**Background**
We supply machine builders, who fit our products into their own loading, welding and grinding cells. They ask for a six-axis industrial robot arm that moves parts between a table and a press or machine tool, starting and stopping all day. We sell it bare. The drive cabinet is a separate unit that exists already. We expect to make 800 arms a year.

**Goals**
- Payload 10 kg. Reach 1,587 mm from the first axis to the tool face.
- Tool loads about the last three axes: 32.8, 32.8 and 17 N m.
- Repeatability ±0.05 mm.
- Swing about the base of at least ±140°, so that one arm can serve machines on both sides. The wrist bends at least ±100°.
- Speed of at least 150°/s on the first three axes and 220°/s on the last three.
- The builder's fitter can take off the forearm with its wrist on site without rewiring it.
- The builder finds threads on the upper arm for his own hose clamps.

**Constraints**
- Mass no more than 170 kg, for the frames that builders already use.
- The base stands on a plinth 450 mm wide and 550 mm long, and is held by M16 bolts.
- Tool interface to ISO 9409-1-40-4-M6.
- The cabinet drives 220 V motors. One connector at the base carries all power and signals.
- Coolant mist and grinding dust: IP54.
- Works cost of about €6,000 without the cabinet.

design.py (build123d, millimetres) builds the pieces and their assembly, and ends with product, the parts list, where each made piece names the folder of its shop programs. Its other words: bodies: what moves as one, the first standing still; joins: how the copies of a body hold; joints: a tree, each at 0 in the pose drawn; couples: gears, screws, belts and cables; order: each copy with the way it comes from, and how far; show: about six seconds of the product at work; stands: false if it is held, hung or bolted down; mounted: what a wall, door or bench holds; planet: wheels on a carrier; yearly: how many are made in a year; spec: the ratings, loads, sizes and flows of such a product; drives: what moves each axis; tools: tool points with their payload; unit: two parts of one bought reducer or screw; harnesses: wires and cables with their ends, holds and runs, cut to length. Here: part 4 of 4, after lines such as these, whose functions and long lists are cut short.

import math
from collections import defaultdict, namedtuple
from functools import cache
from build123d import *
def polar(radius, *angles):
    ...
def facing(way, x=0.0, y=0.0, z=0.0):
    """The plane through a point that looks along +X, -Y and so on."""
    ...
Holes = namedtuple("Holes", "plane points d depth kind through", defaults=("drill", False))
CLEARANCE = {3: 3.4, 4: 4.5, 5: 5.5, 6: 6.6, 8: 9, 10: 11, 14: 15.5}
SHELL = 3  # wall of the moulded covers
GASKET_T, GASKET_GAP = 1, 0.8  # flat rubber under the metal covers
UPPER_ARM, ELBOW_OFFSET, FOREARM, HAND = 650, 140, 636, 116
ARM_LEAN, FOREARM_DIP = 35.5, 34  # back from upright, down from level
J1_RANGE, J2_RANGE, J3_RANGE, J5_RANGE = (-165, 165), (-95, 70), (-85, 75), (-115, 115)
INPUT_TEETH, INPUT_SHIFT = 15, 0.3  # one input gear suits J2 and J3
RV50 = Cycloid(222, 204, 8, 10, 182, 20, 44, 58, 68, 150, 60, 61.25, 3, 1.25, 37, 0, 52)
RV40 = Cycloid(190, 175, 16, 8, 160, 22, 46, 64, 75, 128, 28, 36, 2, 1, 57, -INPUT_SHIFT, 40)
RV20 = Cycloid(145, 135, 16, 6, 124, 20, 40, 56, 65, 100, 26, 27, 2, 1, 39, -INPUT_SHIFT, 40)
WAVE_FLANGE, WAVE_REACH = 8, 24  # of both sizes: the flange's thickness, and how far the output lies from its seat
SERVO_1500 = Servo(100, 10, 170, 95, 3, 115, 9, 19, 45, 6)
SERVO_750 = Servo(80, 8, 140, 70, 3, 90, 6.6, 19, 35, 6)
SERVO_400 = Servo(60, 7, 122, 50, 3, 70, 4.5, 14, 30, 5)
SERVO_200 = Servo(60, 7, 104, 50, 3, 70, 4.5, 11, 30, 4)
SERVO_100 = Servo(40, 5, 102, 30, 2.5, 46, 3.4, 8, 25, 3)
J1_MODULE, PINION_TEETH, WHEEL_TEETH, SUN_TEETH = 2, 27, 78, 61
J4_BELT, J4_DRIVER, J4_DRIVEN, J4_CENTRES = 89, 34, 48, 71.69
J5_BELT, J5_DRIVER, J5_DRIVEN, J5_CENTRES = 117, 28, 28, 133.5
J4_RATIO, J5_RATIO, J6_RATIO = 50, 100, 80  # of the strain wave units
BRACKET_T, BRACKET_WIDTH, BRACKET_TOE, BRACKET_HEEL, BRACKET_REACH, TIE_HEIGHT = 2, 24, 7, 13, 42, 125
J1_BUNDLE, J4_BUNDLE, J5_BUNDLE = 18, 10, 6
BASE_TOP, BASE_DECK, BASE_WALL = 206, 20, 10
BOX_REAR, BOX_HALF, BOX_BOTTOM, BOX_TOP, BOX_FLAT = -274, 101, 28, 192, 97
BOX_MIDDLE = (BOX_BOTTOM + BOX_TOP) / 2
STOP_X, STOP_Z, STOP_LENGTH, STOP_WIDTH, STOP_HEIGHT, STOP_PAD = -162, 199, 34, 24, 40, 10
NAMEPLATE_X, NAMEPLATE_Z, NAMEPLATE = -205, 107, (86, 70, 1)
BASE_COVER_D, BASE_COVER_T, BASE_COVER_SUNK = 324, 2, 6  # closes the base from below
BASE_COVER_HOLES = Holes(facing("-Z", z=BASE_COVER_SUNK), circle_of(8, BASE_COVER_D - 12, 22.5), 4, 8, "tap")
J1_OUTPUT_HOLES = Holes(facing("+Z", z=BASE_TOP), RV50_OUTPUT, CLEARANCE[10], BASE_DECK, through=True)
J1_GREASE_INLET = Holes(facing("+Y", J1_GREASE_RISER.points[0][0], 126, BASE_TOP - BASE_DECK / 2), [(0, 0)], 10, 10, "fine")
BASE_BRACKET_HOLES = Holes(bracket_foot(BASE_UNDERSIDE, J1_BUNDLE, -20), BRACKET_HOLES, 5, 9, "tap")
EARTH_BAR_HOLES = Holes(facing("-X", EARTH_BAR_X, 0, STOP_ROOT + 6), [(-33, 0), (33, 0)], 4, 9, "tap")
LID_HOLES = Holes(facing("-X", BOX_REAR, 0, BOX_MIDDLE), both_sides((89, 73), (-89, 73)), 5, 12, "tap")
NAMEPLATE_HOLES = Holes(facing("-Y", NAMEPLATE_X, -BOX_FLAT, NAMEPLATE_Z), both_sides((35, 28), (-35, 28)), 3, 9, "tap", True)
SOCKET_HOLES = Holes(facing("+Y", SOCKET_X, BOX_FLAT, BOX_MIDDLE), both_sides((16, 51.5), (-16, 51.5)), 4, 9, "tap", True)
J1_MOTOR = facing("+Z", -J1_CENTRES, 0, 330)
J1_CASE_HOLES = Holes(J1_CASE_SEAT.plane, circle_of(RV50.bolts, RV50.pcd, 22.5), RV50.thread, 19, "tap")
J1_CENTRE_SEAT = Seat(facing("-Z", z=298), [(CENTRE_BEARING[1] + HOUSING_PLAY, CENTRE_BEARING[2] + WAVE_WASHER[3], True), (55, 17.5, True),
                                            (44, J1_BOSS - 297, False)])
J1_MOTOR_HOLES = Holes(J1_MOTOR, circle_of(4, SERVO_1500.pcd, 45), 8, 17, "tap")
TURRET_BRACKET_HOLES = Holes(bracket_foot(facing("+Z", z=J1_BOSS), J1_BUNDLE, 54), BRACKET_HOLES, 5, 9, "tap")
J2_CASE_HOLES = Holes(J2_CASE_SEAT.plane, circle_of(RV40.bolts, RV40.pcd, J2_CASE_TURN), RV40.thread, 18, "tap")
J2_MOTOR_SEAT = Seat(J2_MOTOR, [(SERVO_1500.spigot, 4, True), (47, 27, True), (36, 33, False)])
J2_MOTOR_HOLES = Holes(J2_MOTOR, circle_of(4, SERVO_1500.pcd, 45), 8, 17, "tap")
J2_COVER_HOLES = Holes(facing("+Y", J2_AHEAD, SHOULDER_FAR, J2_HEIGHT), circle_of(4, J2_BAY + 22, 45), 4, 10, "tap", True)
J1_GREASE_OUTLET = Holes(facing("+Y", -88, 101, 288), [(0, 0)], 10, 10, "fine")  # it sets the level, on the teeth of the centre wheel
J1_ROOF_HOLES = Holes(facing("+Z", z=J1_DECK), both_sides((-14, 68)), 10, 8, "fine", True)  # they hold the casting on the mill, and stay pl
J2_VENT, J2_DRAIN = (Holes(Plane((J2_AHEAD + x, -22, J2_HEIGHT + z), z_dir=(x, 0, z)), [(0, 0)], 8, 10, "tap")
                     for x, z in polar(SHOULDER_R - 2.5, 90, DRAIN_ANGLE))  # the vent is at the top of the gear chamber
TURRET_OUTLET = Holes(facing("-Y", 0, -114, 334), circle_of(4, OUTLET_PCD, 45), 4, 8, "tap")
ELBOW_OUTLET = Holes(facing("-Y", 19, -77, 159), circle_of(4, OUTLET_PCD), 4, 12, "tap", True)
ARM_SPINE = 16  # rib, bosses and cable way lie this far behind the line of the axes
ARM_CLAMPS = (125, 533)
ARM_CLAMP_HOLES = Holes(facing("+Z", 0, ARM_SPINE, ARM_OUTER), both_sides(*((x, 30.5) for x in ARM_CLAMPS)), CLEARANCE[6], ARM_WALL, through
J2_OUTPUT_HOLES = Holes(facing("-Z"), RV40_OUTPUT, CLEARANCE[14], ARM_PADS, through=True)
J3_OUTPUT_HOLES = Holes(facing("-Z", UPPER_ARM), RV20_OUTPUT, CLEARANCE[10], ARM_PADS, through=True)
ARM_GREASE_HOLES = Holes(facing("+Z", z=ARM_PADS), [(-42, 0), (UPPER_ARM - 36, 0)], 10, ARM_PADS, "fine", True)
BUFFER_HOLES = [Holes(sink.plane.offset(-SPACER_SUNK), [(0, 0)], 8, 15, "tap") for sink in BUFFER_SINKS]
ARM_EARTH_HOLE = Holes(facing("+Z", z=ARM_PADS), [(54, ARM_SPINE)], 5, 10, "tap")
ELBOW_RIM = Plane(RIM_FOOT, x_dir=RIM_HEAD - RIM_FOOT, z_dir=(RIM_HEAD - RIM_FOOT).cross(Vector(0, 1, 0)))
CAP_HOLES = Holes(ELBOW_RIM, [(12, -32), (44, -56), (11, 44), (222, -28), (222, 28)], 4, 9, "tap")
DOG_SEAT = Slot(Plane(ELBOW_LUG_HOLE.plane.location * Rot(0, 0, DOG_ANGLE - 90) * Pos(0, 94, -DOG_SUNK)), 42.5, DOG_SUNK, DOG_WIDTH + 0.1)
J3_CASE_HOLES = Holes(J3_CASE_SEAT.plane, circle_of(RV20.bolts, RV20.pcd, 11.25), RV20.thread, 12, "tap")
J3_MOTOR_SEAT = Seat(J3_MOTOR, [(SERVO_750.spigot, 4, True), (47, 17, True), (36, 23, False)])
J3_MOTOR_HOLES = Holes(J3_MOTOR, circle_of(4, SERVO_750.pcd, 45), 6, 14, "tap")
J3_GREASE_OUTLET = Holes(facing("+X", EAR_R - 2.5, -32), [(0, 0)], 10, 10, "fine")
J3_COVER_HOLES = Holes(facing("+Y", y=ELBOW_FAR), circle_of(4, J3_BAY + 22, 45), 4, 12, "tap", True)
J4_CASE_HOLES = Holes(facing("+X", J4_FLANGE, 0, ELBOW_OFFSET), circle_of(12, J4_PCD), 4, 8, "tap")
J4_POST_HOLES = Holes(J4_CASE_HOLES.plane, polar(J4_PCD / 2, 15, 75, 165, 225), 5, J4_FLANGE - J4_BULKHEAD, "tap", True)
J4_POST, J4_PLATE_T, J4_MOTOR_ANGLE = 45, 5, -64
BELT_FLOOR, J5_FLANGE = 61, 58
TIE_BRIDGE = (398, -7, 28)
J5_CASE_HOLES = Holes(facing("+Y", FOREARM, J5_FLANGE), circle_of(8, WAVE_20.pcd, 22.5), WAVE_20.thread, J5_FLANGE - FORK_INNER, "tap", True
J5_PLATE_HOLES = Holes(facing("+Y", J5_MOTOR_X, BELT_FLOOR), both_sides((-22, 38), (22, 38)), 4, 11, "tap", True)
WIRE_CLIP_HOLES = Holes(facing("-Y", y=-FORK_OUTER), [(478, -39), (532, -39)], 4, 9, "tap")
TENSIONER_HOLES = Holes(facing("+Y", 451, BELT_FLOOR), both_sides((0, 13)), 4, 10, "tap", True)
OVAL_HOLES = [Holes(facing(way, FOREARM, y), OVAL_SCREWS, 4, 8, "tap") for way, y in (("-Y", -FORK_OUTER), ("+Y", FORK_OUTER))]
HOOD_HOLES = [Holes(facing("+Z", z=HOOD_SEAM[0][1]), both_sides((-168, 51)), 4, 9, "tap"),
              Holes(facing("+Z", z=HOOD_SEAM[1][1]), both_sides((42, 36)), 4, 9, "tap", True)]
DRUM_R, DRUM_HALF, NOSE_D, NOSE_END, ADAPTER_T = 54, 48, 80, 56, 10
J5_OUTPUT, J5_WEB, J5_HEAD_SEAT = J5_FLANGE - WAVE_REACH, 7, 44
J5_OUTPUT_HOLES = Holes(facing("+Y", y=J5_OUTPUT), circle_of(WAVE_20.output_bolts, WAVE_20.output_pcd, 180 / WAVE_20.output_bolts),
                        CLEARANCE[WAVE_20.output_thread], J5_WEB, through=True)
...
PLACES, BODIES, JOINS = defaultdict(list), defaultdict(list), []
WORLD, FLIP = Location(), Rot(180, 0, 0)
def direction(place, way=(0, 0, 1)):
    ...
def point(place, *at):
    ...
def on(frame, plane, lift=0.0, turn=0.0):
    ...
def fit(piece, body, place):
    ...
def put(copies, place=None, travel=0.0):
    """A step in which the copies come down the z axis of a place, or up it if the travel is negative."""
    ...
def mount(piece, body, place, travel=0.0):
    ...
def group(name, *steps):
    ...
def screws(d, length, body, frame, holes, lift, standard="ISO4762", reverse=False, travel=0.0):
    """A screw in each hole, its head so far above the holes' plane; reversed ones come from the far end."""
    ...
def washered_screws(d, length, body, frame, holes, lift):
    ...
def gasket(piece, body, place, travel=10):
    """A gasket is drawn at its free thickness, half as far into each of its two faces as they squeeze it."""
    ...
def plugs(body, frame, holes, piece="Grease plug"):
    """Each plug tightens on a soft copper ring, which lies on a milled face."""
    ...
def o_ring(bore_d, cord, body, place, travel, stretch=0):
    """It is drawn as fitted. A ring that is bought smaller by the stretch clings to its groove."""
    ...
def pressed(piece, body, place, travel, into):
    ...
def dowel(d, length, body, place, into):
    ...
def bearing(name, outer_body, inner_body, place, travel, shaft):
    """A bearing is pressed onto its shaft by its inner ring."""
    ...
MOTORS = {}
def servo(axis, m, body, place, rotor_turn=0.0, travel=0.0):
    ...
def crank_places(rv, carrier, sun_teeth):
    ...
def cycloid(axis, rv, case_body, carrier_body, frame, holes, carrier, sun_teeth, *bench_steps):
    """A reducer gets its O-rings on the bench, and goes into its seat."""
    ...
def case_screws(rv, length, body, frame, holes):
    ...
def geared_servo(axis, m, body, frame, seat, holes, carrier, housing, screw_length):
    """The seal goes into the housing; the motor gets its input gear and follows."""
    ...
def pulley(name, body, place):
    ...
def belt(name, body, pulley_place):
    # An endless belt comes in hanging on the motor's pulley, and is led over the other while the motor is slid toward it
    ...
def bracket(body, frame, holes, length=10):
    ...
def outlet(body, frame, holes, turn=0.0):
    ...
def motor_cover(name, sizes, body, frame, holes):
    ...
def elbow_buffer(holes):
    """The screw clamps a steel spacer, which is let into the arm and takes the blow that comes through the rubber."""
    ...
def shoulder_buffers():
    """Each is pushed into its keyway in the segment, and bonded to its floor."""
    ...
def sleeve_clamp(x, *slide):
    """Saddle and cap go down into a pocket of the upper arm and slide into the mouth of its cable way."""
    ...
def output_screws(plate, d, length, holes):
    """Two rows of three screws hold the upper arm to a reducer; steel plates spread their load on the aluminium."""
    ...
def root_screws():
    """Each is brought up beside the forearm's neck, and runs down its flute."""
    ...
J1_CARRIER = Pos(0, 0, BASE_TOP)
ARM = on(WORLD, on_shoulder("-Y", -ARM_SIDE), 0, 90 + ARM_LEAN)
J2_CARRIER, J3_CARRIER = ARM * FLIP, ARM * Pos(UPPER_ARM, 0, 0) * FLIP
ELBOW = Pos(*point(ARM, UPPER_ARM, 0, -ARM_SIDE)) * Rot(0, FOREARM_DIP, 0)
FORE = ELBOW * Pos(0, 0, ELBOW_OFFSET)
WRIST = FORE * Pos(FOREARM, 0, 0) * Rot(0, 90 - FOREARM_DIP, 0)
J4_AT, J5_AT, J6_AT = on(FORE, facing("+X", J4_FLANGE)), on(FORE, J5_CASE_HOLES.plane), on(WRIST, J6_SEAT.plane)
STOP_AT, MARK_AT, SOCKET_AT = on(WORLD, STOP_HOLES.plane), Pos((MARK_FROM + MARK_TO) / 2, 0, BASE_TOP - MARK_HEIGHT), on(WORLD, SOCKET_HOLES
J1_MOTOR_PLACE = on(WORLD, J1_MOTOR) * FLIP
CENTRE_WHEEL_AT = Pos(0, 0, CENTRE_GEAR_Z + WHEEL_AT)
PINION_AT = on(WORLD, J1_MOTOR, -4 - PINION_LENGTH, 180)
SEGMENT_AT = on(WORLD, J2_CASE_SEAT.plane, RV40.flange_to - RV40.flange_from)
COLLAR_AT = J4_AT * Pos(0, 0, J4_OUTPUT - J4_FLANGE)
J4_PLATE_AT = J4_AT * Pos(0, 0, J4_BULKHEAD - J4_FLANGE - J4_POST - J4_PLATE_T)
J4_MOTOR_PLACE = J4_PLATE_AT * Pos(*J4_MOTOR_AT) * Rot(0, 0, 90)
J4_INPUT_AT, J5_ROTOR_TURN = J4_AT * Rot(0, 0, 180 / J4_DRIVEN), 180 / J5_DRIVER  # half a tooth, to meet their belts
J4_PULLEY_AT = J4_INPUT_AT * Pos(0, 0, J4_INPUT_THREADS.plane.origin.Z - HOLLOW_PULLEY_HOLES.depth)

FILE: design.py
J4_PLATE_SLOTS = Holes(facing("-Z"), [(x, -y) for x, y in J4_POST_HOLES.points], CLEARANCE[5], J4_PLATE_T)
JACK_AT, HARNESS_BRACKET_AT = on(J4_PLATE_AT, JACK_THREADS.plane), on(J4_PLATE_AT, HARNESS_BRACKET_THREADS.plane)
J4_PULLEY_LIFT, J5_PULLEY_LIFT = 8, 10  # over the motors' flanges
J5_MOTOR_PLACE = on(FORE, J5_PLATE_HOLES.plane, 0, 180)
J5_PLATE_AT, TENSIONER_AT = on(FORE, J5_PLATE_HOLES.plane) * Pos(-J5_PLATE_SHIFT, 0, 0), on(FORE, TENSIONER_HOLES.plane)
RING_AT = on(WRIST, RING_HOLES.plane)
WRIST_BRACKET_AT = on(RING_AT, WRIST_BRACKET_THREADS.plane)
J6_MOTOR_PLACE = J6_AT * Pos(0, 0, ADAPTER_WEB[0]) * Rot(0, 0, 180)
J6_REDUCER_AT, FLANGE_AT = J6_AT * Pos(0, 0, ADAPTER_T + WAVE_FLANGE) * FLIP, J6_AT * Pos(0, 0, HAND - NOSE_END)
HUB_AT = FLANGE_AT * Pos(0, 0, -FLANGE_T - HUB_T)
LID_AT = on(WORLD, facing("+X", BOX_REAR - GASKET_GAP - LID[2], 0, BOX_MIDDLE))
BOARD_PLACE = LID_AT * Pos(*BOARD_AT, LID[2] + BOARD_LIFT)
CELL_PLACES = [on(LID_AT, at) * Pos(0, -CELL_CLIP.reach, CELL_D / 2 + CELL_CLIP.band) * Rot(0, 90, 0) for at in spots(LID_STUDS)]
JOINS += [[f"Backup cell-{k}", f"Cell clip-{k}", "clamp"] for k in (1, 2)]

BASE_STEPS = [
    mount("Base", "base", WORLD),
    pressed("J1 guard tube", "base", J1_CARRIER, 30, "Base-1"),
    mount("Stop block", "base", STOP_AT, 20), screws(8, 20, "base", STOP_AT, STOP_BLOCK_HOLES, -STOP_BLOCK_SINKS.depth),
    mount("Stop pad", "base", on(STOP_AT, STOP_BLOCK_THREADS.plane), 10), screws(4, 20, "base", STOP_AT, STOP_BLOCK_THREADS, STOP_PAD, "ISO7380"),
    mount("Stop pad", "base", on(STOP_AT, STOP_BLOCK_THREADS.plane, -STOP_WIDTH) * FLIP, 10),
    screws(4, 20, "base", STOP_AT, STOP_BLOCK_THREADS, -STOP_WIDTH - STOP_PAD, "ISO7380", True),
    mount("Zero mark", "base", MARK_AT, 20), screws(4, 16, "base", MARK_AT, ZERO_MARK_HOLE, -ZERO_MARK_SINK.depth),
    mount("Nameplate", "base", on(WORLD, NAMEPLATE_HOLES.plane), 10), screws(3, 6, "base", WORLD, NAMEPLATE_HOLES, NAMEPLATE[2], "ISO7380"),
    put([fit("Socket housing", "base", SOCKET_AT), fit("Socket insert", "base", SOCKET_AT)], SOCKET_AT, 20),
    screws(4, 10, "base", WORLD, SOCKET_HOLES, 4),
    mount("Earth bar", "base", on(WORLD, EARTH_BAR_HOLES.plane), 100), screws(4, 16, "base", WORLD, EARTH_BAR_HOLES, EARTH_BAR[2]),
    *plugs("base", WORLD, J1_GREASE_INLET),
]
TURRET_STEPS = [
    group("turret",
          mount("Turret", "turret", WORLD),
          pressed("Guard tube seal", "turret", on(WORLD, J1_CENTRE_SEAT.plane, -J1_CENTRE_SEAT.steps[1][1]), 120, "Turret-1"),
          mount("Wave washer", "turret", on(WORLD, J1_CENTRE_SEAT.plane, -J1_CENTRE_SEAT.steps[0][1]), 120),
          # The centre gear gets both bearings and is meshed with the cranks in plain view, before the reducer goes in
          *cycloid("J1", RV50, "turret", "base", WORLD, J1_CASE_HOLES, J1_CARRIER, SUN_TEETH,
                   group("centre gear", mount("Centre gear", "J1 centre gear", Pos(0, 0, CENTRE_GEAR_Z)),
                         mount("Centre wheel", "J1 centre gear", CENTRE_WHEEL_AT, 25),
                         screws(4, 14, "J1 centre gear", CENTRE_WHEEL_AT, WHEEL_HOLES, -WHEEL_SINKS.depth),
                         bearing("Centre gear bearing", "turret", "J1 centre gear", Pos(J1_CENTRE_SEAT.plane.origin), 10, "Centre gear-1"),
                         bearing("Centre gear bearing", "base", "J1 centre gear", Pos(0, 0, CENTRE_GEAR_Z), -10, "Centre gear-1")),
                   put("@centre gear", WORLD, 25)),
          case_screws(RV50, 40, "turret", WORLD, J1_CASE_HOLES)),
    put("@turret", WORLD, 130), screws(10, 35, "base", WORLD, J1_OUTPUT_HOLES, -BASE_DECK, reverse=True),
    *bracket("base", WORLD, BASE_BRACKET_HOLES),
    group("J1 motor",
          servo("J1", SERVO_1500, "turret", J1_MOTOR_PLACE, 180), mount("J1 pinion", "J1 rotor", PINION_AT, -50),
          mount("Shaft end washer", "J1 rotor", PINION_AT * FLIP, 5), screws(6, 16, "J1 rotor", J1_MOTOR_PLACE, shaft_thread(SERVO_1500), 5)),
    o_ring(91, 2, "turret", on(WORLD, J1_MOTOR, -SERVO_1500.spigot_h - 0.75), 250), put("@J1 motor", WORLD, 250),
    screws(8, 25, "turret", WORLD, J1_MOTOR_HOLES, SERVO_1500.flange),
    *bracket("turret", WORLD, TURRET_BRACKET_HOLES), *plugs("turret", WORLD, J1_GREASE_OUTLET),
    put([fit("Taper plug", "turret", on(WORLD, at)) for at in spots(J1_ROOF_HOLES)], WORLD, 10),
    *cycloid("J2", RV40, "turret", "upper arm", WORLD, J2_CASE_HOLES, J2_CARRIER, INPUT_TEETH),
    case_screws(RV40, 40, "turret", WORLD, J2_CASE_HOLES._replace(points=[p for p in J2_CASE_HOLES.points if p not in SEGMENT_HOLES.points])),
    mount("Stop segment", "turret", SEGMENT_AT, 30), screws(RV40.thread, 55, "turret", SEGMENT_AT, SEGMENT_HOLES, -SEGMENT_SINKS.depth),
    shoulder_buffers(),
    *geared_servo("J2", SERVO_1500, "turret", WORLD, J2_MOTOR_SEAT, J2_MOTOR_HOLES, J2_CARRIER, "Turret-1", 25),
    *plugs("turret", WORLD, J2_VENT, "Breather"), *plugs("turret", WORLD, J2_DRAIN, "Drain plug"),
    *outlet("turret", WORLD, TURRET_OUTLET),
]
UPPER_ARM_STEPS = [
    mount("Upper arm", "upper arm", ARM, 30), *output_screws("Shoulder screw plate", 14, 40, J2_OUTPUT_HOLES),
    *sleeve_clamp(ARM_CLAMPS[0], (-52, 0, 0)), *sleeve_clamp(ARM_CLAMPS[1], (46, 0, 0), (14, -6, 0)),
    screws(6, 40, "upper arm", ARM, ARM_CLAMP_HOLES, 0, "ISO7380"),  # they stay loose until wires and sleeve are in
    *plugs("upper arm", ARM, ARM_GREASE_HOLES), *elbow_buffer(BUFFER_HOLES[0]), *elbow_buffer(BUFFER_HOLES[1]),
    *washered_screws(5, 10, "upper arm", ARM, ARM_EARTH_HOLE, 0),
]

ELBOW_STEPS = [
    group("elbow",
          mount("Elbow housing", "elbow", ELBOW),
          *cycloid("J3", RV20, "elbow", "upper arm", ELBOW, J3_CASE_HOLES, J3_CARRIER, INPUT_TEETH),
          case_screws(RV20, 30, "elbow", ELBOW, J3_CASE_HOLES),
          put([fit("J4 post", "elbow", on(J4_PLATE_AT, at, -J4_PLATE_T - J4_POST)) for at in spots(J4_PLATE_SLOTS)], J4_AT, -20),
          group("J4 reducer",
                put([fit("J4 reducer housing", "elbow", J4_AT), fit("J4 reducer output", "forearm", J4_AT),
                     fit("J4 reducer input", "J4 input", J4_INPUT_AT)]),
                mount("J4 hollow pulley", "J4 input", J4_PULLEY_AT, -10), screws(3, 20, "J4 input", J4_PULLEY_AT, HOLLOW_PULLEY_HOLES, 0)),
          put("@J4 reducer", J4_AT, 80), screws(4, 16, "elbow", ELBOW, J4_CASE_HOLES, 9),
          group("J4 motor",
                mount("J4 motor plate", "elbow", J4_PLATE_AT), servo("J4", SERVO_400, "elbow", J4_MOTOR_PLACE, travel=-40),
                screws(4, 12, "elbow", J4_PLATE_AT, J4_MOTOR_THREADS, SERVO_400.flange),
                *pulley("J4 motor pulley", "J4 rotor", J4_MOTOR_PLACE * Pos(0, 0, J4_PULLEY_LIFT))),
          put("@J4 motor") | {"path": [direction(ELBOW, (-180, -11, 82))]},
          belt("J4 belt", "elbow", J4_MOTOR_PLACE * Pos(0, 0, J4_PULLEY_LIFT) * Rot(0, 0, 90 + J4_MOTOR_ANGLE)),
          *washered_screws(5, 12, "elbow", J4_PLATE_AT, J4_PLATE_SLOTS, 0),
          group("jack", mount("Jack block", "elbow", JACK_AT), screws(4, 16, "elbow", JACK_AT, JACK_THREAD, 16 - JACK[0] - JACK_GAP, "ISO4017")),
          put("@jack", JACK_AT, 150), screws(4, 12, "elbow", JACK_AT, JACK_HOLES, 0),
          *bracket("elbow", J4_PLATE_AT, J4_BRACKET_THREADS, 8),
          mount("Harness bracket", "elbow", HARNESS_BRACKET_AT, 150),
          put(screws(4, 10, "elbow", J4_PLATE_AT, HARNESS_BRACKET_THREADS, BRACKET_T)["put"])
          | {"path": [direction(HARNESS_BRACKET_AT, move) for move in ((0, 0, 20), (-13, 3, 0), (0, 0, 130))]},  # past the bracket's panel
          *geared_servo("J3", SERVO_750, "elbow", ELBOW, J3_MOTOR_SEAT, J3_MOTOR_HOLES, J3_CARRIER, "Elbow housing-1", 20),
          group("J4 collar", mount("J4 collar", "forearm", COLLAR_AT),  # on the bench, so that no press force goes through the reducer
                pressed("J4 guard tube", "forearm", on(COLLAR_AT, COLLAR_HOLES.plane), 100, "J4 collar-1")),
          put("@J4 collar", COLLAR_AT, 100), screws(4, 16, "forearm", COLLAR_AT, COLLAR_HOLES, 0),
          *outlet("elbow", ELBOW, ELBOW_OUTLET, 45),
          *plugs("elbow", ELBOW, J3_GREASE_OUTLET), mount("Stop dog", "elbow", on(ELBOW, DOG_SEAT.floor), 10),
          screws(8, 30, "elbow", on(ELBOW, DOG_SEAT.floor), DOG_HOLES, -DOG_SINKS.depth, travel=65)),
    put("@elbow", ARM, -40), *output_screws("Elbow screw plate", 10, 35, J3_OUTPUT_HOLES),
]
FOREARM_STEPS = [
    group("forearm",
          mount("Forearm", "forearm", FORE),
          put(fit("Wrist body", "wrist", WRIST), J4_AT, 130),
          put([fit("J5 reducer housing", "forearm", J5_AT), fit("J5 reducer output", "wrist", on(WRIST, facing("+Y", y=J5_FLANGE))),
               fit("J5 reducer input", "J5 input", J5_AT)], J5_AT, 50),
          screws(5, 16, "forearm", FORE, J5_CASE_HOLES, WAVE_FLANGE), screws(6, 16, "wrist", WRIST, J5_OUTPUT_HOLES, -J5_WEB, reverse=True),
          group("support ring", mount("Support ring", "wrist", RING_AT),
                bearing("J5 bearing", "forearm", "wrist", RING_AT * Pos(0, 0, RING_SHOULDER), 25, "Support ring-1"),
                mount("Circlip", "wrist", RING_AT * Pos(0, 0, CIRCLIP_GROOVE[1] + 0.05), 10)),
          put("@support ring", RING_AT, 30), screws(3, 12, "wrist", RING_AT, SUPPORT_RING_HOLES, 0),
          put([fit("Wire clip", "forearm", on(FORE, at, 0, 180)) for at in spots(WIRE_CLIP_HOLES)], RING_AT, 10),
          screws(4, 10, "forearm", FORE, WIRE_CLIP_HOLES, WIRE_CLIP.legs),
          group("J6 drive",
                mount("J6 adapter", "wrist", J6_AT), o_ring(59.5, 1.5, "wrist", J6_AT * Pos(0, 0, ADAPTER_GROOVE[1] + 1), -6),
                servo("J6", SERVO_100, "wrist", J6_MOTOR_PLACE, travel=-30), screws(3, 10, "wrist", J6_AT, ADAPTER_THREADS, SERVO_100.flange),
                mount("J6 wave generator", "J6 rotor", J6_MOTOR_PLACE * Pos(0, 0, SERVO_100.shaft_l), 25),
                screws(3, 10, "J6 rotor", J6_MOTOR_PLACE, shaft_thread(SERVO_100), 3),
                put([fit("J6 reducer housing", "wrist", J6_REDUCER_AT), fit("J6 reducer output", "flange", J6_REDUCER_AT)], J6_AT, 30)),
          put("@J6 drive", J6_AT, 110), screws(4, 25, "wrist", WRIST, J6_CASE_HOLES, ADAPTER_T + WAVE_FLANGE),
          group("flange hub", mount("Flange hub", "flange", HUB_AT),  # on the bench, so that no press force goes through the reducer
                dowel(HUB_DOWEL.d, 12, "flange", on(HUB_AT, spots(HUB_DOWEL)[0], -HUB_T), "Flange hub-1")),
          put("@flange hub", HUB_AT, 10), screws(5, 12, "flange", HUB_AT, HUB_HOLES, -HUB_SINKS.depth),
          *(screws(3, 5, "flange", HUB_AT, holes, 0, "ISO7380") for holes in HUB_RIM_THREADS),
          mount("Tool flange", "flange", FLANGE_AT, 10), screws(4, 12, "flange", FLANGE_AT, FLANGE_HOLES, -FLANGE_SINKS.depth),
          group("J5 motor",
                mount("J5 motor plate", "forearm", J5_PLATE_AT), servo("J5", SERVO_200, "forearm", J5_MOTOR_PLACE, J5_ROTOR_TURN, -40),
                screws(4, 14, "forearm", J5_PLATE_AT, J5_PLATE_THREADS, -J5_PLATE[2] - SERVO_200.flange, reverse=True),
                *pulley("J5 motor pulley", "J5 rotor", J5_MOTOR_PLACE * Pos(0, 0, J5_PULLEY_LIFT) * Rot(0, 0, J5_ROTOR_TURN)),
                group("tensioner", mount("Tensioner block", "forearm", TENSIONER_AT),
                      screws(4, 25, "forearm", TENSIONER_AT, TENSIONER_PULL, 0, "ISO4017")),
                put("@tensioner", J4_AT, -10)),
          put("@J5 motor", J5_AT, 130), screws(4, 16, "forearm", FORE, TENSIONER_HOLES, TENSIONER[2]),
          *pulley("J5 reducer pulley", "J5 input", J5_AT * Pos(0, 0, BELT_FLOOR + J5_PULLEY_LIFT - J5_FLANGE)),
          belt("J5 belt", "forearm", on(FORE, J5_PLATE_HOLES.plane, J5_PULLEY_LIFT)),
          *washered_screws(4, 16, "forearm", FORE, J5_PLATE_HOLES, J5_PLATE[2])),
    put("@forearm", J4_AT, 20), *root_screws(),
]
WRIST_TIE_STEPS = [mount("Wrist bracket", "wrist", WRIST_BRACKET_AT, 35),  # the J6 leads are plugged in first
                   screws(3, 6, "wrist", WRIST_BRACKET_AT, WRIST_BRACKET_HOLES, 0, "ISO7380"),
                   mount("Wire clip", "wrist", on(WRIST_BRACKET_AT, spots(WRIST_CLIP_THREAD)[0]), 35),
                   screws(4, 8, "wrist", WRIST_BRACKET_AT, WRIST_CLIP_THREAD, WIRE_CLIP.legs, "ISO7380")]
COVER_STEPS = [
    gasket("Hood seal", "turret", WORLD, 200), mount("Turret hood", "turret", WORLD, 200),
    *(screws(4, 10, "turret", WORLD, holes, SHELL, travel=200) for holes in HOOD_HOLES),
    *motor_cover("Shoulder", SHOULDER_CAN, "turret", WORLD, J2_COVER_HOLES),
    gasket("Cap gasket", "elbow", on(ELBOW, ELBOW_RIM), 60), mount("Elbow cap", "elbow", on(ELBOW, ELBOW_RIM), 60),
    screws(4, 10, "elbow", ELBOW, CAP_HOLES, SHELL),
    *motor_cover("Elbow", ELBOW_CAN, "elbow", ELBOW, J3_COVER_HOLES),
    *(step for holes in OVAL_HOLES for place in [on(FORE, holes.plane)]
      for step in (gasket("Oval gasket", "forearm", place, 30), mount("Oval cover", "forearm", place, 30),
                   screws(4, 10, "forearm", FORE, holes, SHELL))),
    gasket("Base gasket", "base", on(WORLD, BASE_COVER_HOLES.plane)), mount("Base cover", "base", on(WORLD, BASE_COVER_HOLES.plane, GASKET_GAP), 10),
    screws(4, 8, "base", WORLD, BASE_COVER_HOLES, GASKET_GAP + BASE_COVER_T, "ISO7380"),
    group("lid",
          mount("Box lid", "base", LID_AT),
          *(pressed(piece, "base", on(LID_AT, at, -LID[2]), -15, "Box lid-1")
            for piece, holes in (("Board standoff", LID_STANDOFFS), ("Lid stud", LID_STUDS)) for at in spots(holes)),
          mount("Battery board", "base", BOARD_PLACE, 10), screws(3, 5, "base", LID_AT, LID_STANDOFFS, BOARD_LIFT + BOARD[2], "ISO7380"),
          put([fit("Cell clip", "base", on(LID_AT, at)) for at in spots(LID_STUDS)], LID_AT, 15),
          *(mount("Backup cell", "base", place, travel) for place, travel in zip(CELL_PLACES, (-40, 40))),
          put([fit("Lock nut M5", "base", on(LID_AT, at, CELL_CLIP.legs)) for at in spots(LID_STUDS)], LID_AT, 10),
          gasket("Lid gasket", "base", LID_AT * Pos(0, 0, LID[2]), 40)),
    put("@lid", LID_AT, -50), screws(5, 12, "base", WORLD, LID_HOLES, GASKET_GAP + LID[2]),
]


# Wiring inside the robot. The arm's harness runs from the connector in the base through J1 and the sleeve to the elbow.
# The forearm's is laid in the forearm on the bench, is led back through J4 and plugs into it under the elbow cap.

MOTOR_LEADS = {"J1": ("AWG16", 8.4, "Mini-Fit"), "J2": ("AWG16", 8.4, "Mini-Fit"), "J3": ("AWG18", 4.2, "Mini-Fit"),
               "J4": ("AWG22", 2.6, "Mini-Fit"), "J5": ("AWG22", 1.6, "Micro-Fit"), "J6": ("AWG24", 1.1, "Micro-Fit")}  # wire, the motor's rated amps, plug
ENCODER_CORES = (("5V", 1, "red", 0.15), ("0V", 2, "black", 0.15), ("SD+", 3, "blue", 0.02), ("SD-", 4, "white", 0.02), ("SCREEN", 7, "drain", 0))
SLEEVE = f"light grey sleeve {SLEEVE_D - 1}"  # soft coated cloth, loose round the bundle; each cuff is clamped over a cable bush
ARM_ENDS = {
    "socket": {"on": "Socket housing-1", "drawn": "Socket insert-1", "by": "heavy-duty 72", "at": point(SOCKET_AT),
               "out": direction(SOCKET_AT, (0, 0, -1)), "amps": 10, "fitted_in_place": True},
    "socket earth": {"on": "Socket insert-1", "by": "ferrule", "at": point(SOCKET_AT, 0, -37, 0), "out": direction(SOCKET_AT, (0, 0, -1))},
    "earth bar": {"on": "Earth bar-1", "by": "ferrule", "at": point(on(EARTH_BAR_HOLES.plane.location, EARTH_ENTRY)), "out": [0, 0, -1],
                  "row": [0, 1, 0], "pitch": EARTH_PITCH},
    "arm earth": {"on": "Upper arm-1", "by": "ring M5", "at": point(on(ARM, spots(ARM_EARTH_HOLE)[0])), "out": direction(ARM, (1, 0, 0)),
                  "row": direction(ARM)},
    "battery": {"board": "Battery board-1", "ref": "J3"},
}
FOREARM_ENDS = {}
for name, (pins, x) in WRIST_PLUGS.items():
    for ends, other, way in ((ARM_ENDS, "Forearm", 1), (FOREARM_ENDS, "Arm", -1)):
        ends[name] = {"on": "Harness bracket-1", "by": f"Micro-Fit 2x{pins}", "mates": f"{other}.{name}",
                      "at": point(HARNESS_BRACKET_AT, x, PANEL_MIDDLE, SHELF_LENGTH + 3), "out": direction(ELBOW, (way, 0, 0)), "row": direction(ELBOW)}
ARM_WIRES = [["PE", "socket earth.1", "earth bar.8", "AWG14 green-yellow flex"], ["PE", "earth bar.7", "arm earth.1", "AWG18 green-yellow flex PTFE 600 V"]]
FOREARM_WIRES, ARM_CABLES, FOREARM_CABLES = [], [], []


def encoder_cable(axis, start, first_pin, end):
    """Two twisted pairs and the drain wire of their screen; the one that crosses J5 is thinner."""
    size, d = ("0.08", 3.5) if end == "J6 encoder" else ("0.14", 4)
    cores = [[f"{axis}_{net}", str(first_pin + k if first_pin else pin), str(pin), colour, load] for k, (net, pin, colour, load) in enumerate(ENCODER_CORES)]
    return {"kind": f"4x{size} screened twisted-pair robot cable", "d": d, "from": start, "to": end, "cores": cores}


for k, (axis, (size, amps, plug)) in enumerate(MOTOR_LEADS.items()):
    motor, place, parts = MOTORS[axis]
    in_wrist = f"{axis} signal" in WRIST_PLUGS
    for name, by, mouth in zip(("power", "encoder"), (f"{plug} 2x3", "Micro-Fit 2x4"), servo_sockets(motor)):
        part = next(part for part, (rear, front) in SERVO_SECTIONS.items() if rear <= mouth.origin.Z / motor.length < front)
        (FOREARM_ENDS if in_wrist else ARM_ENDS)[f"{axis} {name}"] = {
            "on": parts[part], "by": by, "at": point(on(place, mouth)), "out": direction(on(place, mouth)), "row": direction(place, (0, 1, 0)),
            "keyed": "a label names its axis"}
    leads = [(f"{axis}_{phase}", f"{size} {colour}", amps) for phase, colour in (("U", "red"), ("V", "white"), ("W", "black"))]
    leads += [("PE", f"{size} green-yellow", 0), (f"{axis}_BRAKE+", "AWG24 brown", 0.5), (f"{axis}_BRAKE-", "AWG24 blue", 0.5)]
    for pin, (net, wire, load) in enumerate(leads, 1):
        start, end = f"earth bar.{k + 1}" if net == "PE" else f"socket.{6 * k + pin}", f"{axis} power.{pin}"
        between = f"wrist power.{6 * (axis == 'J6') + pin}" if in_wrist else end
        ARM_WIRES.append([net, start, between, f"{wire} flex PTFE 600 V", load])
        FOREARM_WIRES += [[net, between, end, f"{wire} flex PTFE 600 V", load]] * in_wrist
    between = f"{axis} signal" if in_wrist else f"{axis} encoder"
    for pin, (net, colour) in enumerate(((f"BAT{k + 1}", "orange"), ("GND", "grey")), 1):
        ARM_WIRES.append([net, f"battery.{2 * k + pin}", f"{between}.{4 + pin}", f"AWG26 {colour} flex PTFE", 0.01])
        FOREARM_WIRES += [[net, f"{between}.{4 + pin}", f"{axis} encoder.{4 + pin}", f"AWG26 {colour} flex PTFE", 0.01]] * in_wrist
    ARM_CABLES.append(encoder_cable(axis, "socket", 43 + len(ENCODER_CORES) * k, between))
    FOREARM_CABLES += [encoder_cable(axis, between, None, f"{axis} encoder")] * in_wrist


def tie(bracket_copy, bundle):
    place = PLACES["Cable bracket"][bracket_copy - 1]
    return {"tie": f"Cable bracket-{bracket_copy}", "at": point(place, -BRACKET_REACH, -BRACKET_HEEL - bundle / 2, TIE_HEIGHT), "along": direction(place)}


def shelf_tie(at, bundle, way):
    return {"tie": "Harness bracket-1", "at": point(HARNESS_BRACKET_AT, at[0], BRACKET_T - SHELF_HEEL + bundle / 2, at[1]),
            "along": direction(HARNESS_BRACKET_AT, way)}


def grip(piece, copy, at, way=(0, 0, 1)):
    place = PLACES[piece][copy - 1]
    return {"by": f"{piece}-{copy}", "at": point(place, *at), "along": direction(place, way)}


def run(start, length, end, frame=WORLD, *points, **cover):
    return {"via": [start, length, *(point(frame, *p) for p in points), end], **cover}


SLEEVE_ENDS = ("lower gland", "lower clamp", "upper clamp", "upper gland")
ARM_HOLDS = {
    "box": {"at": [-85, 0, 60], "along": [0.8, 0, -0.6]},
    "base": tie(1, J1_BUNDLE), "turret": tie(2, J1_BUNDLE),
    **{name: grip("Cable bush", k, (0, 0, CABLE_BUSH[2] / 2)) for k, name in enumerate(SLEEVE_ENDS, 1)},
    **{f"{name} cuff": {"at": point(bush, 0, 0, CABLE_BUSH[2]), "along": direction(bush)} for name, bush in zip(SLEEVE_ENDS, PLACES["Cable bush"])},
    "elbow": shelf_tie(GLAND_TIE, ARM_BUNDLE, (-1, 0, 0)), "fork": shelf_tie(FORK_TIE, FORK_BUNDLE, (0, 0, 1)),
}
ARM_RUNS = [
    run("socket", 225, "box", WORLD, (-222, 45, 110), (-160, 4, 102), cover="ties"),
    run("socket earth", 230, "box", WORLD, (-222, 50, 145), (-160, 14, 122)),
    run("battery", 240, "box", WORLD, (-225, -35, 150), (-200, -60, 115), (-150, -25, 100), cover="ties"),
    run("box", 160, "earth bar", WORLD, (-140, -8, 95), (-186, -4, 125), cover="ties"),
    run("box", 125, "base", WORLD, (-38, 0, 27), (-12, 0, 31), cover="ties"),
    run("base", 390, "turret", WORLD, (0, 0, 190), (0, 0, 320), cover="braid"),
    run("turret", 200, "J1 power", WORLD, (-6, 18, 478), (-20, 42, 450), (-32, 38, 405), (-46, 16, 405)),
    run("turret", 210, "J1 encoder", WORLD, (-4, -20, 482), (-16, -52, 462), (-30, -50, 425), (-47, -18, 432)),
    run("turret", 255, "J2 power", WORLD, (18, 8, 488), (75, 30, 492), (110, 70, 490), cover="ties"),
    run("turret", 275, "J2 encoder", WORLD, (22, 10, 478), (75, 32, 474), (110, 70, 474)),
    run("turret", 305, "lower gland", WORLD, (14, -16, 486), (38, -40, 455), (30, -44, 390), (6, -70, 340), (0, -95, 335), cover="ties"),
    *(run(name, CABLE_BUSH[2] / 2, f"{name} cuff") for name in SLEEVE_ENDS),
    run("lower gland cuff", 495, "lower clamp cuff", WORLD, (12, -172, 328), (60, -196, 312), (123, -194, 330), (161, -188, 377), (174, -180, 428),
        (155, -162, 483), (122, -140, 528), cover=SLEEVE),
    run("lower clamp", 135, "arm earth", ARM, (160, 6, 37), (145, ARM_SPINE - EARTH_GROOVE, 37), (110, ARM_SPINE - EARTH_GROOVE, 37), (82, 10, 25),
        cover="light grey sleeve", dressed=True),
    run("lower clamp", 411, "upper clamp", ARM, (330, ARM_SPINE, 29), cover="braid"),
    run("upper clamp cuff", 570, "upper gland cuff", WORLD, (-185, -143, 947), (-228, -178, 965), (-258, -210, 997), (-260, -228, 1040),
        (-230, -233, 1080), (-180, -222, 1108), (-130, -192, 1125), (-105, -145, 1134), cover=SLEEVE),
    run("upper gland", 45, "elbow"), run("elbow", 54, "fork", ELBOW, (10, -30, 159)),
    *(run("elbow", length, name, HARNESS_BRACKET_AT, (x + 4, 24, 62)) for (name, (_, x)), length in zip(WRIST_PLUGS.items(), (80, 90, 100))),
    run("fork", 285, "J3 power", ELBOW, (-50, -25, 155), (-76, -26, 130), (-84, 5, 92), (-68, 40, 48), (-50, 68, 12), cover="ties"),
    run("fork", 340, "J3 encoder", ELBOW, (-50, -28, 157), (-80, -31, 132), (-90, 0, 92), (-68, 32, 42), (-52, 66, -6)),
    run("fork", 220, "J4 power", ELBOW, (-50, -24, 152), (-74, -24, 132), (-84, 0, 118), (-62, 40, 134), (-32, 42, 140), cover="ties"),
    run("fork", 205, "J4 encoder", ELBOW, (-50, -27, 156), (-82, -28, 140), (-100, 0, 128), (-76, 29, 140)),
]
FOREARM_HOLDS = {
    "elbow": tie(3, J4_BUNDLE),
    "forearm": {"tie": "Forearm-1", "at": point(FORE, TIE_BRIDGE[0], TIE_BRIDGE[1] - 8.5, 0), "along": direction(FORE, (1, 0, 0))},
    **{name: grip("Wire clip", k, (0, -WIRE_CLIP.reach, WIRE_CLIP.bore / 2 + WIRE_CLIP.band), (1, 0, 0))
       for k, name in enumerate(("cheek", "coil", "wrist"), 1)},
}
# An open coil round J5 winds up and unwinds like a clock spring: radius, angle and height over the support ring's foot, from the cheek inward
J5_COIL = [(*polar(38 - 0.8 * k, 45 * k - FOREARM_DIP)[0], 42 - 2 * k) for k in range(15)]
FOREARM_RUNS = [
    *(run("elbow", 115, name, HARNESS_BRACKET_AT, ((x - 29) / 2, 5, 154), (x, PANEL_MIDDLE, 128)) for name, (_, x) in WRIST_PLUGS.items()),
    run("elbow", 462, "forearm", FORE, (70, 0, 0), (170, 0, 0), (300, -10, 0), cover="braid"),
    run("forearm", 68, "J5 power"), run("forearm", 69, "J5 encoder"),
    run("forearm", 115, "cheek", FORE, (442, -42, -14), cover="braid"),
    run("cheek", 55, "coil", cover="braid"),
    run("coil", 465, "wrist", RING_AT, *J5_COIL, cover="braid"),
    run("wrist", 70, "J6 power", RING_AT, (18, -16, 11), (19, 0, 8), (11, 4, -2)),
    run("wrist", 130, "J6 encoder", RING_AT, (20, -17, 12), (27, 0, 10), (19, 18, 8), (1, 20, 4), (-12, 8, -1)),
]
HARNESSES = [{"name": "Arm", "after": ELBOW_STEPS[-1]["put"][-1], "ends": ARM_ENDS, "holds": ARM_HOLDS, "runs": ARM_RUNS, "wires": ARM_WIRES,
              "cables": ARM_CABLES},
             {"name": "Forearm", "after": FOREARM_STEPS[-1]["put"][-1], "ends": FOREARM_ENDS, "holds": FOREARM_HOLDS, "runs": FOREARM_RUNS,
              "wires": FOREARM_WIRES, "cables": FOREARM_CABLES}]
for k, (side, length) in enumerate(((-1, 85), (1, 135)), 1):
    lead = {"on": f"Backup cell-{k}", "by": "lead", "at": point(CELL_PLACES[k - 1], 0, 0, side * CELL_L / 2),
            "out": direction(CELL_PLACES[k - 1], (0, 0, side))}
    HARNESSES.append({"name": f"Cell {k}", "after": "Backup cell-2",
                      "ends": {"cell": lead, "plug": {"board": "Battery board-1", "ref": f"J{k}", "keyed": "either cell suits either socket"}},
                      "runs": [run("cell", length, "plug", LID_AT, (side * 68, -20, 26), (BOARD_AT[0] + CELL_SOCKETS[k - 1][0] + side * 10, 5, 34))],
                      "wires": [[f"CELL{k}", "cell.1", "plug.1", "AWG24 red", 0.1], ["GND", "cell.2", "plug.2", "AWG24 black", 0.1]]})


def hinge(name, parent, child, place, limits=None):
    return {"name": name, "type": "hinge", "on": parent, "moves": child, "at": point(place),
            "axis": direction(place)} | ({"range": limits} if limits else {})


def crank_stage(axis, rv, carrier_body, carrier, sun_teeth, sense, output):
    """The hinges of a reducer's cranks, and how they follow the joint."""
    places = list(enumerate(crank_places(rv, carrier, sun_teeth), 1))
    return ([hinge(f"{axis} crank {k}", carrier_body, f"{axis} crank {k}", place) for k, place in places],
            [{"follows": f"{axis} crank {k}", "drive": axis, "ratio": sense * rv.pins,
              "between": [f"{axis} reducer crank-{k}", f"{axis} reducer {output}-1"], "unit": True} for k, _ in places])


J2_POSE, J3_POSE, J5_POSE = ARM_LEAN, -ARM_LEAN - FOREARM_DIP, FOREARM_DIP - 90
CRANK_STAGES = [crank_stage("J1", RV50, "base", J1_CARRIER, SUN_TEETH, 1, "case"),
                crank_stage("J2", RV40, "upper arm", J2_CARRIER, INPUT_TEETH, 1, "carrier"),
                crank_stage("J3", RV20, "upper arm", J3_CARRIER, INPUT_TEETH, -1, "case")]
# Lasting and peak torque at each joint, the lower of what the motor gives and the reducer bears, and its speed.
# At these speeds the motors of J1 and J4 turn 3,000 rpm, that of J3 3,900, and those of J2, J5 and J6 about 4,500, of the 5,000 that they may.
# J2 and J3 have their reducers' ratings at 15 rpm; at rest and when slow they hold 572 and 200 N m without end.
RATINGS = {"J1": (355, 1070, 190), "J2": (412, 1029, 173), "J3": (167, 412, 223), "J4": (39, 98, 254), "J5": (40, 82, 270), "J6": (18, 43, 342)}

def copies(piece):
    shape = SHAPES[piece]()
    return [place * shape for place in PLACES[piece]]


if __name__ == "__main__":
    assembly = Compound(children=[
        *copies("Base"),  # Base
        *copies("J1 guard tube"),  # J1 guard tube
        *copies("Stop block"),  # Stop block
        *copies("Screw M8x20"),  # Screw M8x20
        *copies("Stop pad"),  # Stop pad
        *copies("Button screw M4x20"),  # Button screw M4x20
        *copies("Zero mark"),  # Zero mark
        *copies("Screw M4x16"),  # Screw M4x16
        *copies("Nameplate"),  # Nameplate
        *copies("Button screw M3x6"),  # Button screw M3x6
        *copies("Socket housing"),  # Socket housing
        *copies("Socket insert"),  # Socket insert
        *copies("Screw M4x10"),  # Screw M4x10
        *copies("Earth bar"),  # Earth bar
        *copies("Sealing ring M10"),  # Sealing ring M10
        *copies("Grease plug"),  # Grease plug
        *copies("Turret"),  # Turret
        *copies("Guard tube seal"),  # Guard tube seal
        *copies("Wave washer"),  # Wave washer
        *copies("Centre gear"),  # Centre gear
        *copies("Centre wheel"),  # Centre wheel
        *copies("Centre gear bearing outer ring"),  # Centre gear bearing outer ring
        *copies("Centre gear bearing inner ring"),  # Centre gear bearing inner ring
        *copies("Centre gear bearing balls"),  # Centre gear bearing balls
        *copies("J1 reducer case"),  # J1 reducer case
        *copies("J1 reducer carrier"),  # J1 reducer carrier
        *copies("J1 reducer seal"),  # J1 reducer seal
        *copies("J1 main bearing balls"),  # J1 main bearing balls
        *copies("J1 reducer crank"),  # J1 reducer crank
        *copies("Ring seal 179x2"),  # Ring seal 179x2
        *copies("Ring seal 66x2"),  # Ring seal 66x2
        *copies("Ring seal 140x2"),  # Ring seal 140x2
        *copies("Screw M10x40"),  # Screw M10x40
        *copies("Screw M10x35"),  # Screw M10x35
        *copies("Cable bracket"),  # Cable bracket
        *copies("Screw M5x10"),  # Screw M5x10
        *copies("Servo 1500 W stator"),  # Servo 1500 W stator
        *copies("Servo 1500 W brake"),  # Servo 1500 W brake
        *copies("Servo 1500 W encoder"),  # Servo 1500 W encoder
        *copies("Servo 1500 W rotor"),  # Servo 1500 W rotor
        *copies("J1 pinion"),  # J1 pinion
        *copies("Shaft end washer"),  # Shaft end washer
        *copies("Screw M6x16"),  # Screw M6x16
        *copies("Ring seal 91x2"),  # Ring seal 91x2
        *copies("Screw M8x25"),  # Screw M8x25
        *copies("J2 reducer case"),  # J2 reducer case
        *copies("J2 reducer carrier"),  # J2 reducer carrier
        *copies("J2 reducer seal"),  # J2 reducer seal
        *copies("J2 main bearing balls"),  # J2 main bearing balls
        *copies("J2 reducer crank"),  # J2 reducer crank
        *copies("Ring seal 157x2"),  # Ring seal 157x2
        *copies("Ring seal 120x2"),  # Ring seal 120x2
        *copies("Screw M8x40"),  # Screw M8x40
        *copies("Stop segment"),  # Stop segment
        *copies("Screw M8x55"),  # Screw M8x55
        *copies("Input gear seal"),  # Input gear seal
        *copies("Input gear"),  # Input gear
        *copies("Screw M6x40"),  # Screw M6x40
        *copies("Taper plug"),  # Taper plug
        *copies("Sealing ring M8"),  # Sealing ring M8
        *copies("Breather"),  # Breather
        *copies("Drain plug"),  # Drain plug
        *copies("Outlet gasket"),  # Outlet gasket
        *copies("Cable outlet"),  # Cable outlet
        *copies("Screw M4x12"),  # Screw M4x12
        *copies("Sleeve gland"),  # Sleeve gland
        *copies("Cable bush"),  # Cable bush
        *copies("Upper arm"),  # Upper arm
        *copies("Shoulder buffer"),  # Shoulder buffer
        *copies("Shoulder screw plate"),  # Shoulder screw plate
        *copies("Screw M14x40"),  # Screw M14x40
        *copies("Sleeve clamp"),  # Sleeve clamp
        *copies("Sleeve saddle"),  # Sleeve saddle
        *copies("Button screw M6x40"),  # Button screw M6x40
        *copies("Buffer spacer"),  # Buffer spacer
        *copies("Elbow buffer"),  # Elbow buffer
        *copies("Buffer washer"),  # Buffer washer
        *copies("Screw M8x35"),  # Screw M8x35
        *copies("Washer M5"),  # Washer M5
        *copies("Elbow housing"),  # Elbow housing
        *copies("J3 reducer case"),  # J3 reducer case
        *copies("J3 reducer carrier"),  # J3 reducer carrier
        *copies("J3 reducer seal"),  # J3 reducer seal
        *copies("J3 main bearing balls"),  # J3 main bearing balls
        *copies("J3 reducer crank"),  # J3 reducer crank
        *copies("Ring seal 121x2"),  # Ring seal 121x2
        *copies("Ring seal 90x2"),  # Ring seal 90x2
        *copies("Screw M6x30"),  # Screw M6x30
        *copies("J4 post"),  # J4 post
        *copies("J4 reducer housing"),  # J4 reducer housing
        *copies("J4 reducer output"),  # J4 reducer output
        *copies("J4 reducer input"),  # J4 reducer input
        *copies("J4 hollow pulley"),  # J4 hollow pulley
        *copies("Screw M3x20"),  # Screw M3x20
        *copies("J4 motor plate"),  # J4 motor plate
        *copies("Servo 400 W stator"),  # Servo 400 W stator
        *copies("Servo 400 W brake"),  # Servo 400 W brake
        *copies("Servo 400 W encoder"),  # Servo 400 W encoder
        *copies("Servo 400 W rotor"),  # Servo 400 W rotor
        *copies("J4 motor pulley"),  # J4 motor pulley
        *copies("Set screw M4x5"),  # Set screw M4x5
        *copies("J4 belt"),  # J4 belt
        *copies("Screw M5x12"),  # Screw M5x12
        *copies("Jack block"),  # Jack block
        *copies("Bolt M4x16"),  # Bolt M4x16
        *copies("Screw M5x8"),  # Screw M5x8
        *copies("Harness bracket"),  # Harness bracket
        *copies("Servo 750 W stator"),  # Servo 750 W stator
        *copies("Servo 750 W brake"),  # Servo 750 W brake
        *copies("Servo 750 W encoder"),  # Servo 750 W encoder
        *copies("Servo 750 W rotor"),  # Servo 750 W rotor
        *copies("Screw M6x20"),  # Screw M6x20
        *copies("J4 collar"),  # J4 collar
        *copies("J4 guard tube"),  # J4 guard tube
        *copies("Stop dog"),  # Stop dog
        *copies("Screw M8x30"),  # Screw M8x30
        *copies("Elbow screw plate"),  # Elbow screw plate
        *copies("Forearm"),  # Forearm
        *copies("Wrist body"),  # Wrist body
        *copies("J5 reducer housing"),  # J5 reducer housing
        *copies("J5 reducer output"),  # J5 reducer output
        *copies("J5 reducer input"),  # J5 reducer input
        *copies("Screw M5x16"),  # Screw M5x16
        *copies("Support ring"),  # Support ring
        *copies("J5 bearing outer ring"),  # J5 bearing outer ring
        *copies("J5 bearing inner ring"),  # J5 bearing inner ring
        *copies("J5 bearing balls"),  # J5 bearing balls
        *copies("Circlip"),  # Circlip
        *copies("Screw M3x12"),  # Screw M3x12
        *copies("Wire clip"),  # Wire clip
        *copies("J6 adapter"),  # J6 adapter
        *copies("Ring seal 59.5x1.5"),  # Ring seal 59.5x1.5
        *copies("Servo 100 W stator"),  # Servo 100 W stator
        *copies("Servo 100 W brake"),  # Servo 100 W brake
        *copies("Servo 100 W encoder"),  # Servo 100 W encoder
        *copies("Servo 100 W rotor"),  # Servo 100 W rotor
        *copies("Screw M3x10"),  # Screw M3x10
        *copies("J6 wave generator"),  # J6 wave generator
        *copies("J6 reducer housing"),  # J6 reducer housing
        *copies("J6 reducer output"),  # J6 reducer output
        *copies("Screw M4x25"),  # Screw M4x25
        *copies("Flange hub"),  # Flange hub
        *copies("Dowel 4x12"),  # Dowel 4x12
        *copies("Button screw M3x5"),  # Button screw M3x5
        *copies("Tool flange"),  # Tool flange
        *copies("J5 motor plate"),  # J5 motor plate
        *copies("Servo 200 W stator"),  # Servo 200 W stator
        *copies("Servo 200 W brake"),  # Servo 200 W brake
        *copies("Servo 200 W encoder"),  # Servo 200 W encoder
        *copies("Servo 200 W rotor"),  # Servo 200 W rotor
        *copies("Screw M4x14"),  # Screw M4x14
        *copies("J5 motor pulley"),  # J5 motor pulley
        *copies("Tensioner block"),  # Tensioner block
        *copies("Bolt M4x25"),  # Bolt M4x25
        *copies("J5 reducer pulley"),  # J5 reducer pulley
        *copies("J5 belt"),  # J5 belt
        *copies("Washer M4"),  # Washer M4
        *copies("Screw M5x20"),  # Screw M5x20
        *copies("Wrist bracket"),  # Wrist bracket
        *copies("Hood seal"),  # Hood seal
        *copies("Turret hood"),  # Turret hood
        *copies("Shoulder cover gasket"),  # Shoulder cover gasket
        *copies("Shoulder motor cover"),  # Shoulder motor cover
        *copies("Cap gasket"),  # Cap gasket
        *copies("Elbow cap"),  # Elbow cap
        *copies("Elbow cover gasket"),  # Elbow cover gasket
        *copies("Elbow motor cover"),  # Elbow motor cover
        *copies("Oval gasket"),  # Oval gasket
        *copies("Oval cover"),  # Oval cover
        *copies("Base gasket"),  # Base gasket
        *copies("Base cover"),  # Base cover
        *copies("Button screw M4x8"),  # Button screw M4x8
        *copies("Box lid"),  # Box lid
        *copies("Board standoff"),  # Board standoff
        *copies("Lid stud"),  # Lid stud
        *copies("Battery board"),  # Battery board
        *copies("Cell clip"),  # Cell clip
        *copies("Backup cell"),  # Backup cell
        *copies("Lock nut M5"),  # Lock nut M5
        *copies("Lid gasket"),  # Lid gasket
    ])

product = {
    "name": "Six-axis industrial robot arm, 10 kg, 1587 mm",
    "yearly": 800,
    "pieces": PIECES,
    "bodies": dict(BODIES),
    "joins": JOINS,
    "joints": [
        hinge("J1", "base", "turret", J1_CARRIER, list(J1_RANGE)),
        hinge("J2", "turret", "upper arm", ARM, [end - J2_POSE for end in J2_RANGE]),
        hinge("J3", "upper arm", "elbow", J3_CARRIER * FLIP, [end - J3_POSE for end in J3_RANGE]),
        hinge("J4", "elbow", "forearm", J4_AT, [-180, 180]),
        hinge("J5", "forearm", "wrist", J5_AT * FLIP, [end - J5_POSE for end in J5_RANGE]),
        hinge("J6", "wrist", "flange", HUB_AT, [-360, 360]),
        hinge("J1 centre gear", "turret", "J1 centre gear", Pos(0, 0, CENTRE_GEAR_Z)),
        hinge("J1 rotor", "turret", "J1 rotor", on(WORLD, J1_MOTOR)),
        hinge("J2 rotor", "turret", "J2 rotor", MOTORS["J2"][1]),
        hinge("J3 rotor", "elbow", "J3 rotor", MOTORS["J3"][1]),
        hinge("J4 input", "elbow", "J4 input", J4_AT),
        hinge("J4 rotor", "elbow", "J4 rotor", J4_MOTOR_PLACE),
        hinge("J5 input", "forearm", "J5 input", J5_AT),
        hinge("J5 rotor", "forearm", "J5 rotor", J5_MOTOR_PLACE),
        hinge("J6 rotor", "wrist", "J6 rotor", J6_MOTOR_PLACE),
        *(joint for joints, _ in CRANK_STAGES for joint in joints),
    ],
    "couples": [
        *(couple for _, couples in CRANK_STAGES for couple in couples),
        {"follows": "J1 centre gear", "drive": "J1", "ratio": -1 - RV50.pins * RV50.teeth / SUN_TEETH,
         "between": ["Centre gear-1", "J1 reducer crank-1"], "planet": True},
        {"follows": "J1 rotor", "drive": "J1 centre gear", "ratio": -WHEEL_TEETH / PINION_TEETH, "between": ["J1 pinion-1", "Centre wheel-1"]},
        {"follows": "J2 rotor", "drive": "J2", "ratio": 1 + RV40.pins * RV40.teeth / INPUT_TEETH, "between": ["Input gear-1", "J2 reducer crank-1"],
         "planet": True},
        {"follows": "J3 rotor", "drive": "J3", "ratio": -1 - RV20.pins * RV20.teeth / INPUT_TEETH, "between": ["Input gear-2", "J3 reducer crank-1"],
         "planet": True},
        {"follows": "J4 input", "drive": "J4", "ratio": -J4_RATIO, "between": ["J4 reducer input-1", "J4 reducer output-1"], "unit": True},
        {"follows": "J4 rotor", "drive": "J4 input", "ratio": J4_DRIVEN / J4_DRIVER, "between": ["J4 motor pulley-1", "J4 hollow pulley-1"],
         "belt": "J4 belt-1"},
        {"follows": "J5 input", "drive": "J5", "ratio": J5_RATIO, "between": ["J5 reducer input-1", "J5 reducer output-1"], "unit": True},
        {"follows": "J5 rotor", "drive": "J5 input", "ratio": J5_DRIVEN / J5_DRIVER, "between": ["J5 motor pulley-1", "J5 reducer pulley-1"],
         "belt": "J5 belt-1"},
        {"follows": "J6 rotor", "drive": "J6", "ratio": -J6_RATIO, "between": ["J6 wave generator-1", "J6 reducer output-1"], "unit": True},
    ],
    "drives": [{"joint": axis, "by": [MOTORS[axis][2]["stator"], MOTORS[axis][2]["rotor"]], "rated": rated, "peak": peak, "speed": speed,
                "brake": True}
               for axis, (rated, peak, speed) in RATINGS.items()],
    # The controller stands in a cabinet of its own, with the stop button that cuts its drives. Its rails come in at the base's connector:
    #   220 V three-phase from six inverter stages, to the motors J1 to J6 (1.1 to 8.4 A), each on U, V and W of its power plug, within pins 1 to 36;
    #   24 V, 0.5 A from six brake relays, to each spring brake on pins 5 and 6 of the same plug;
    #   5 V, 0.15 A and a data pair from each drive's encoder input, on a screened cable to each encoder plug, pins 43 to 72;
    #   each screen goes from its encoder's frame on pin 7 through a pin of its own to the drive's earth;
    #   earth on the leading PE contact, which also bonds the connector's housing, to the earth bar, and on to each motor and the upper arm.
    # 3.6 V, 0.4 mA from the two cells and the battery board keeps the encoders' turn counts, on pins 5 and 6 of each encoder plug.
    "harnesses": HARNESSES,
    "tools": [{"on": "Tool flange-1", "at": point(FLANGE_AT), "payload_kg": 10}],
    "order": BASE_STEPS + TURRET_STEPS + UPPER_ARM_STEPS + ELBOW_STEPS + FOREARM_STEPS + WRIST_TIE_STEPS + COVER_STEPS,
    "show": [
        {"move": {"J1": -55, "J2": -75, "J3": 58, "J4": 0, "J5": 17, "J6": 60}, "seconds": 1.4},
        {"move": {"J2": -87, "J3": 63, "J5": 24}, "seconds": 0.6},
        {"move": {"J2": -35, "J3": 55, "J5": -20, "J6": 0}, "seconds": 0.9},
        {"move": {"J1": 60, "J2": -55, "J3": 85, "J4": 90, "J5": 110, "J6": -180}, "seconds": 1.5},
        {"move": {"J6": 180}, "seconds": 1.2},
        {"move": {"J1": 0, "J2": 0, "J3": 0, "J4": 0, "J5": 0, "J6": 0}, "seconds": 1.4},
    ],
    "stands": False,
    "mounted": ["Base-1"],
    "spec": {"grams": 152000, "volts": 220, "ip": 54, "mates": [["Tool flange-1", "PCD 40"]],
             "loads": [{"joint": axis, "newton_metres": torque} for axis, torque in (("J4", 32.8), ("J5", 32.8), ("J6", 17))]},
}
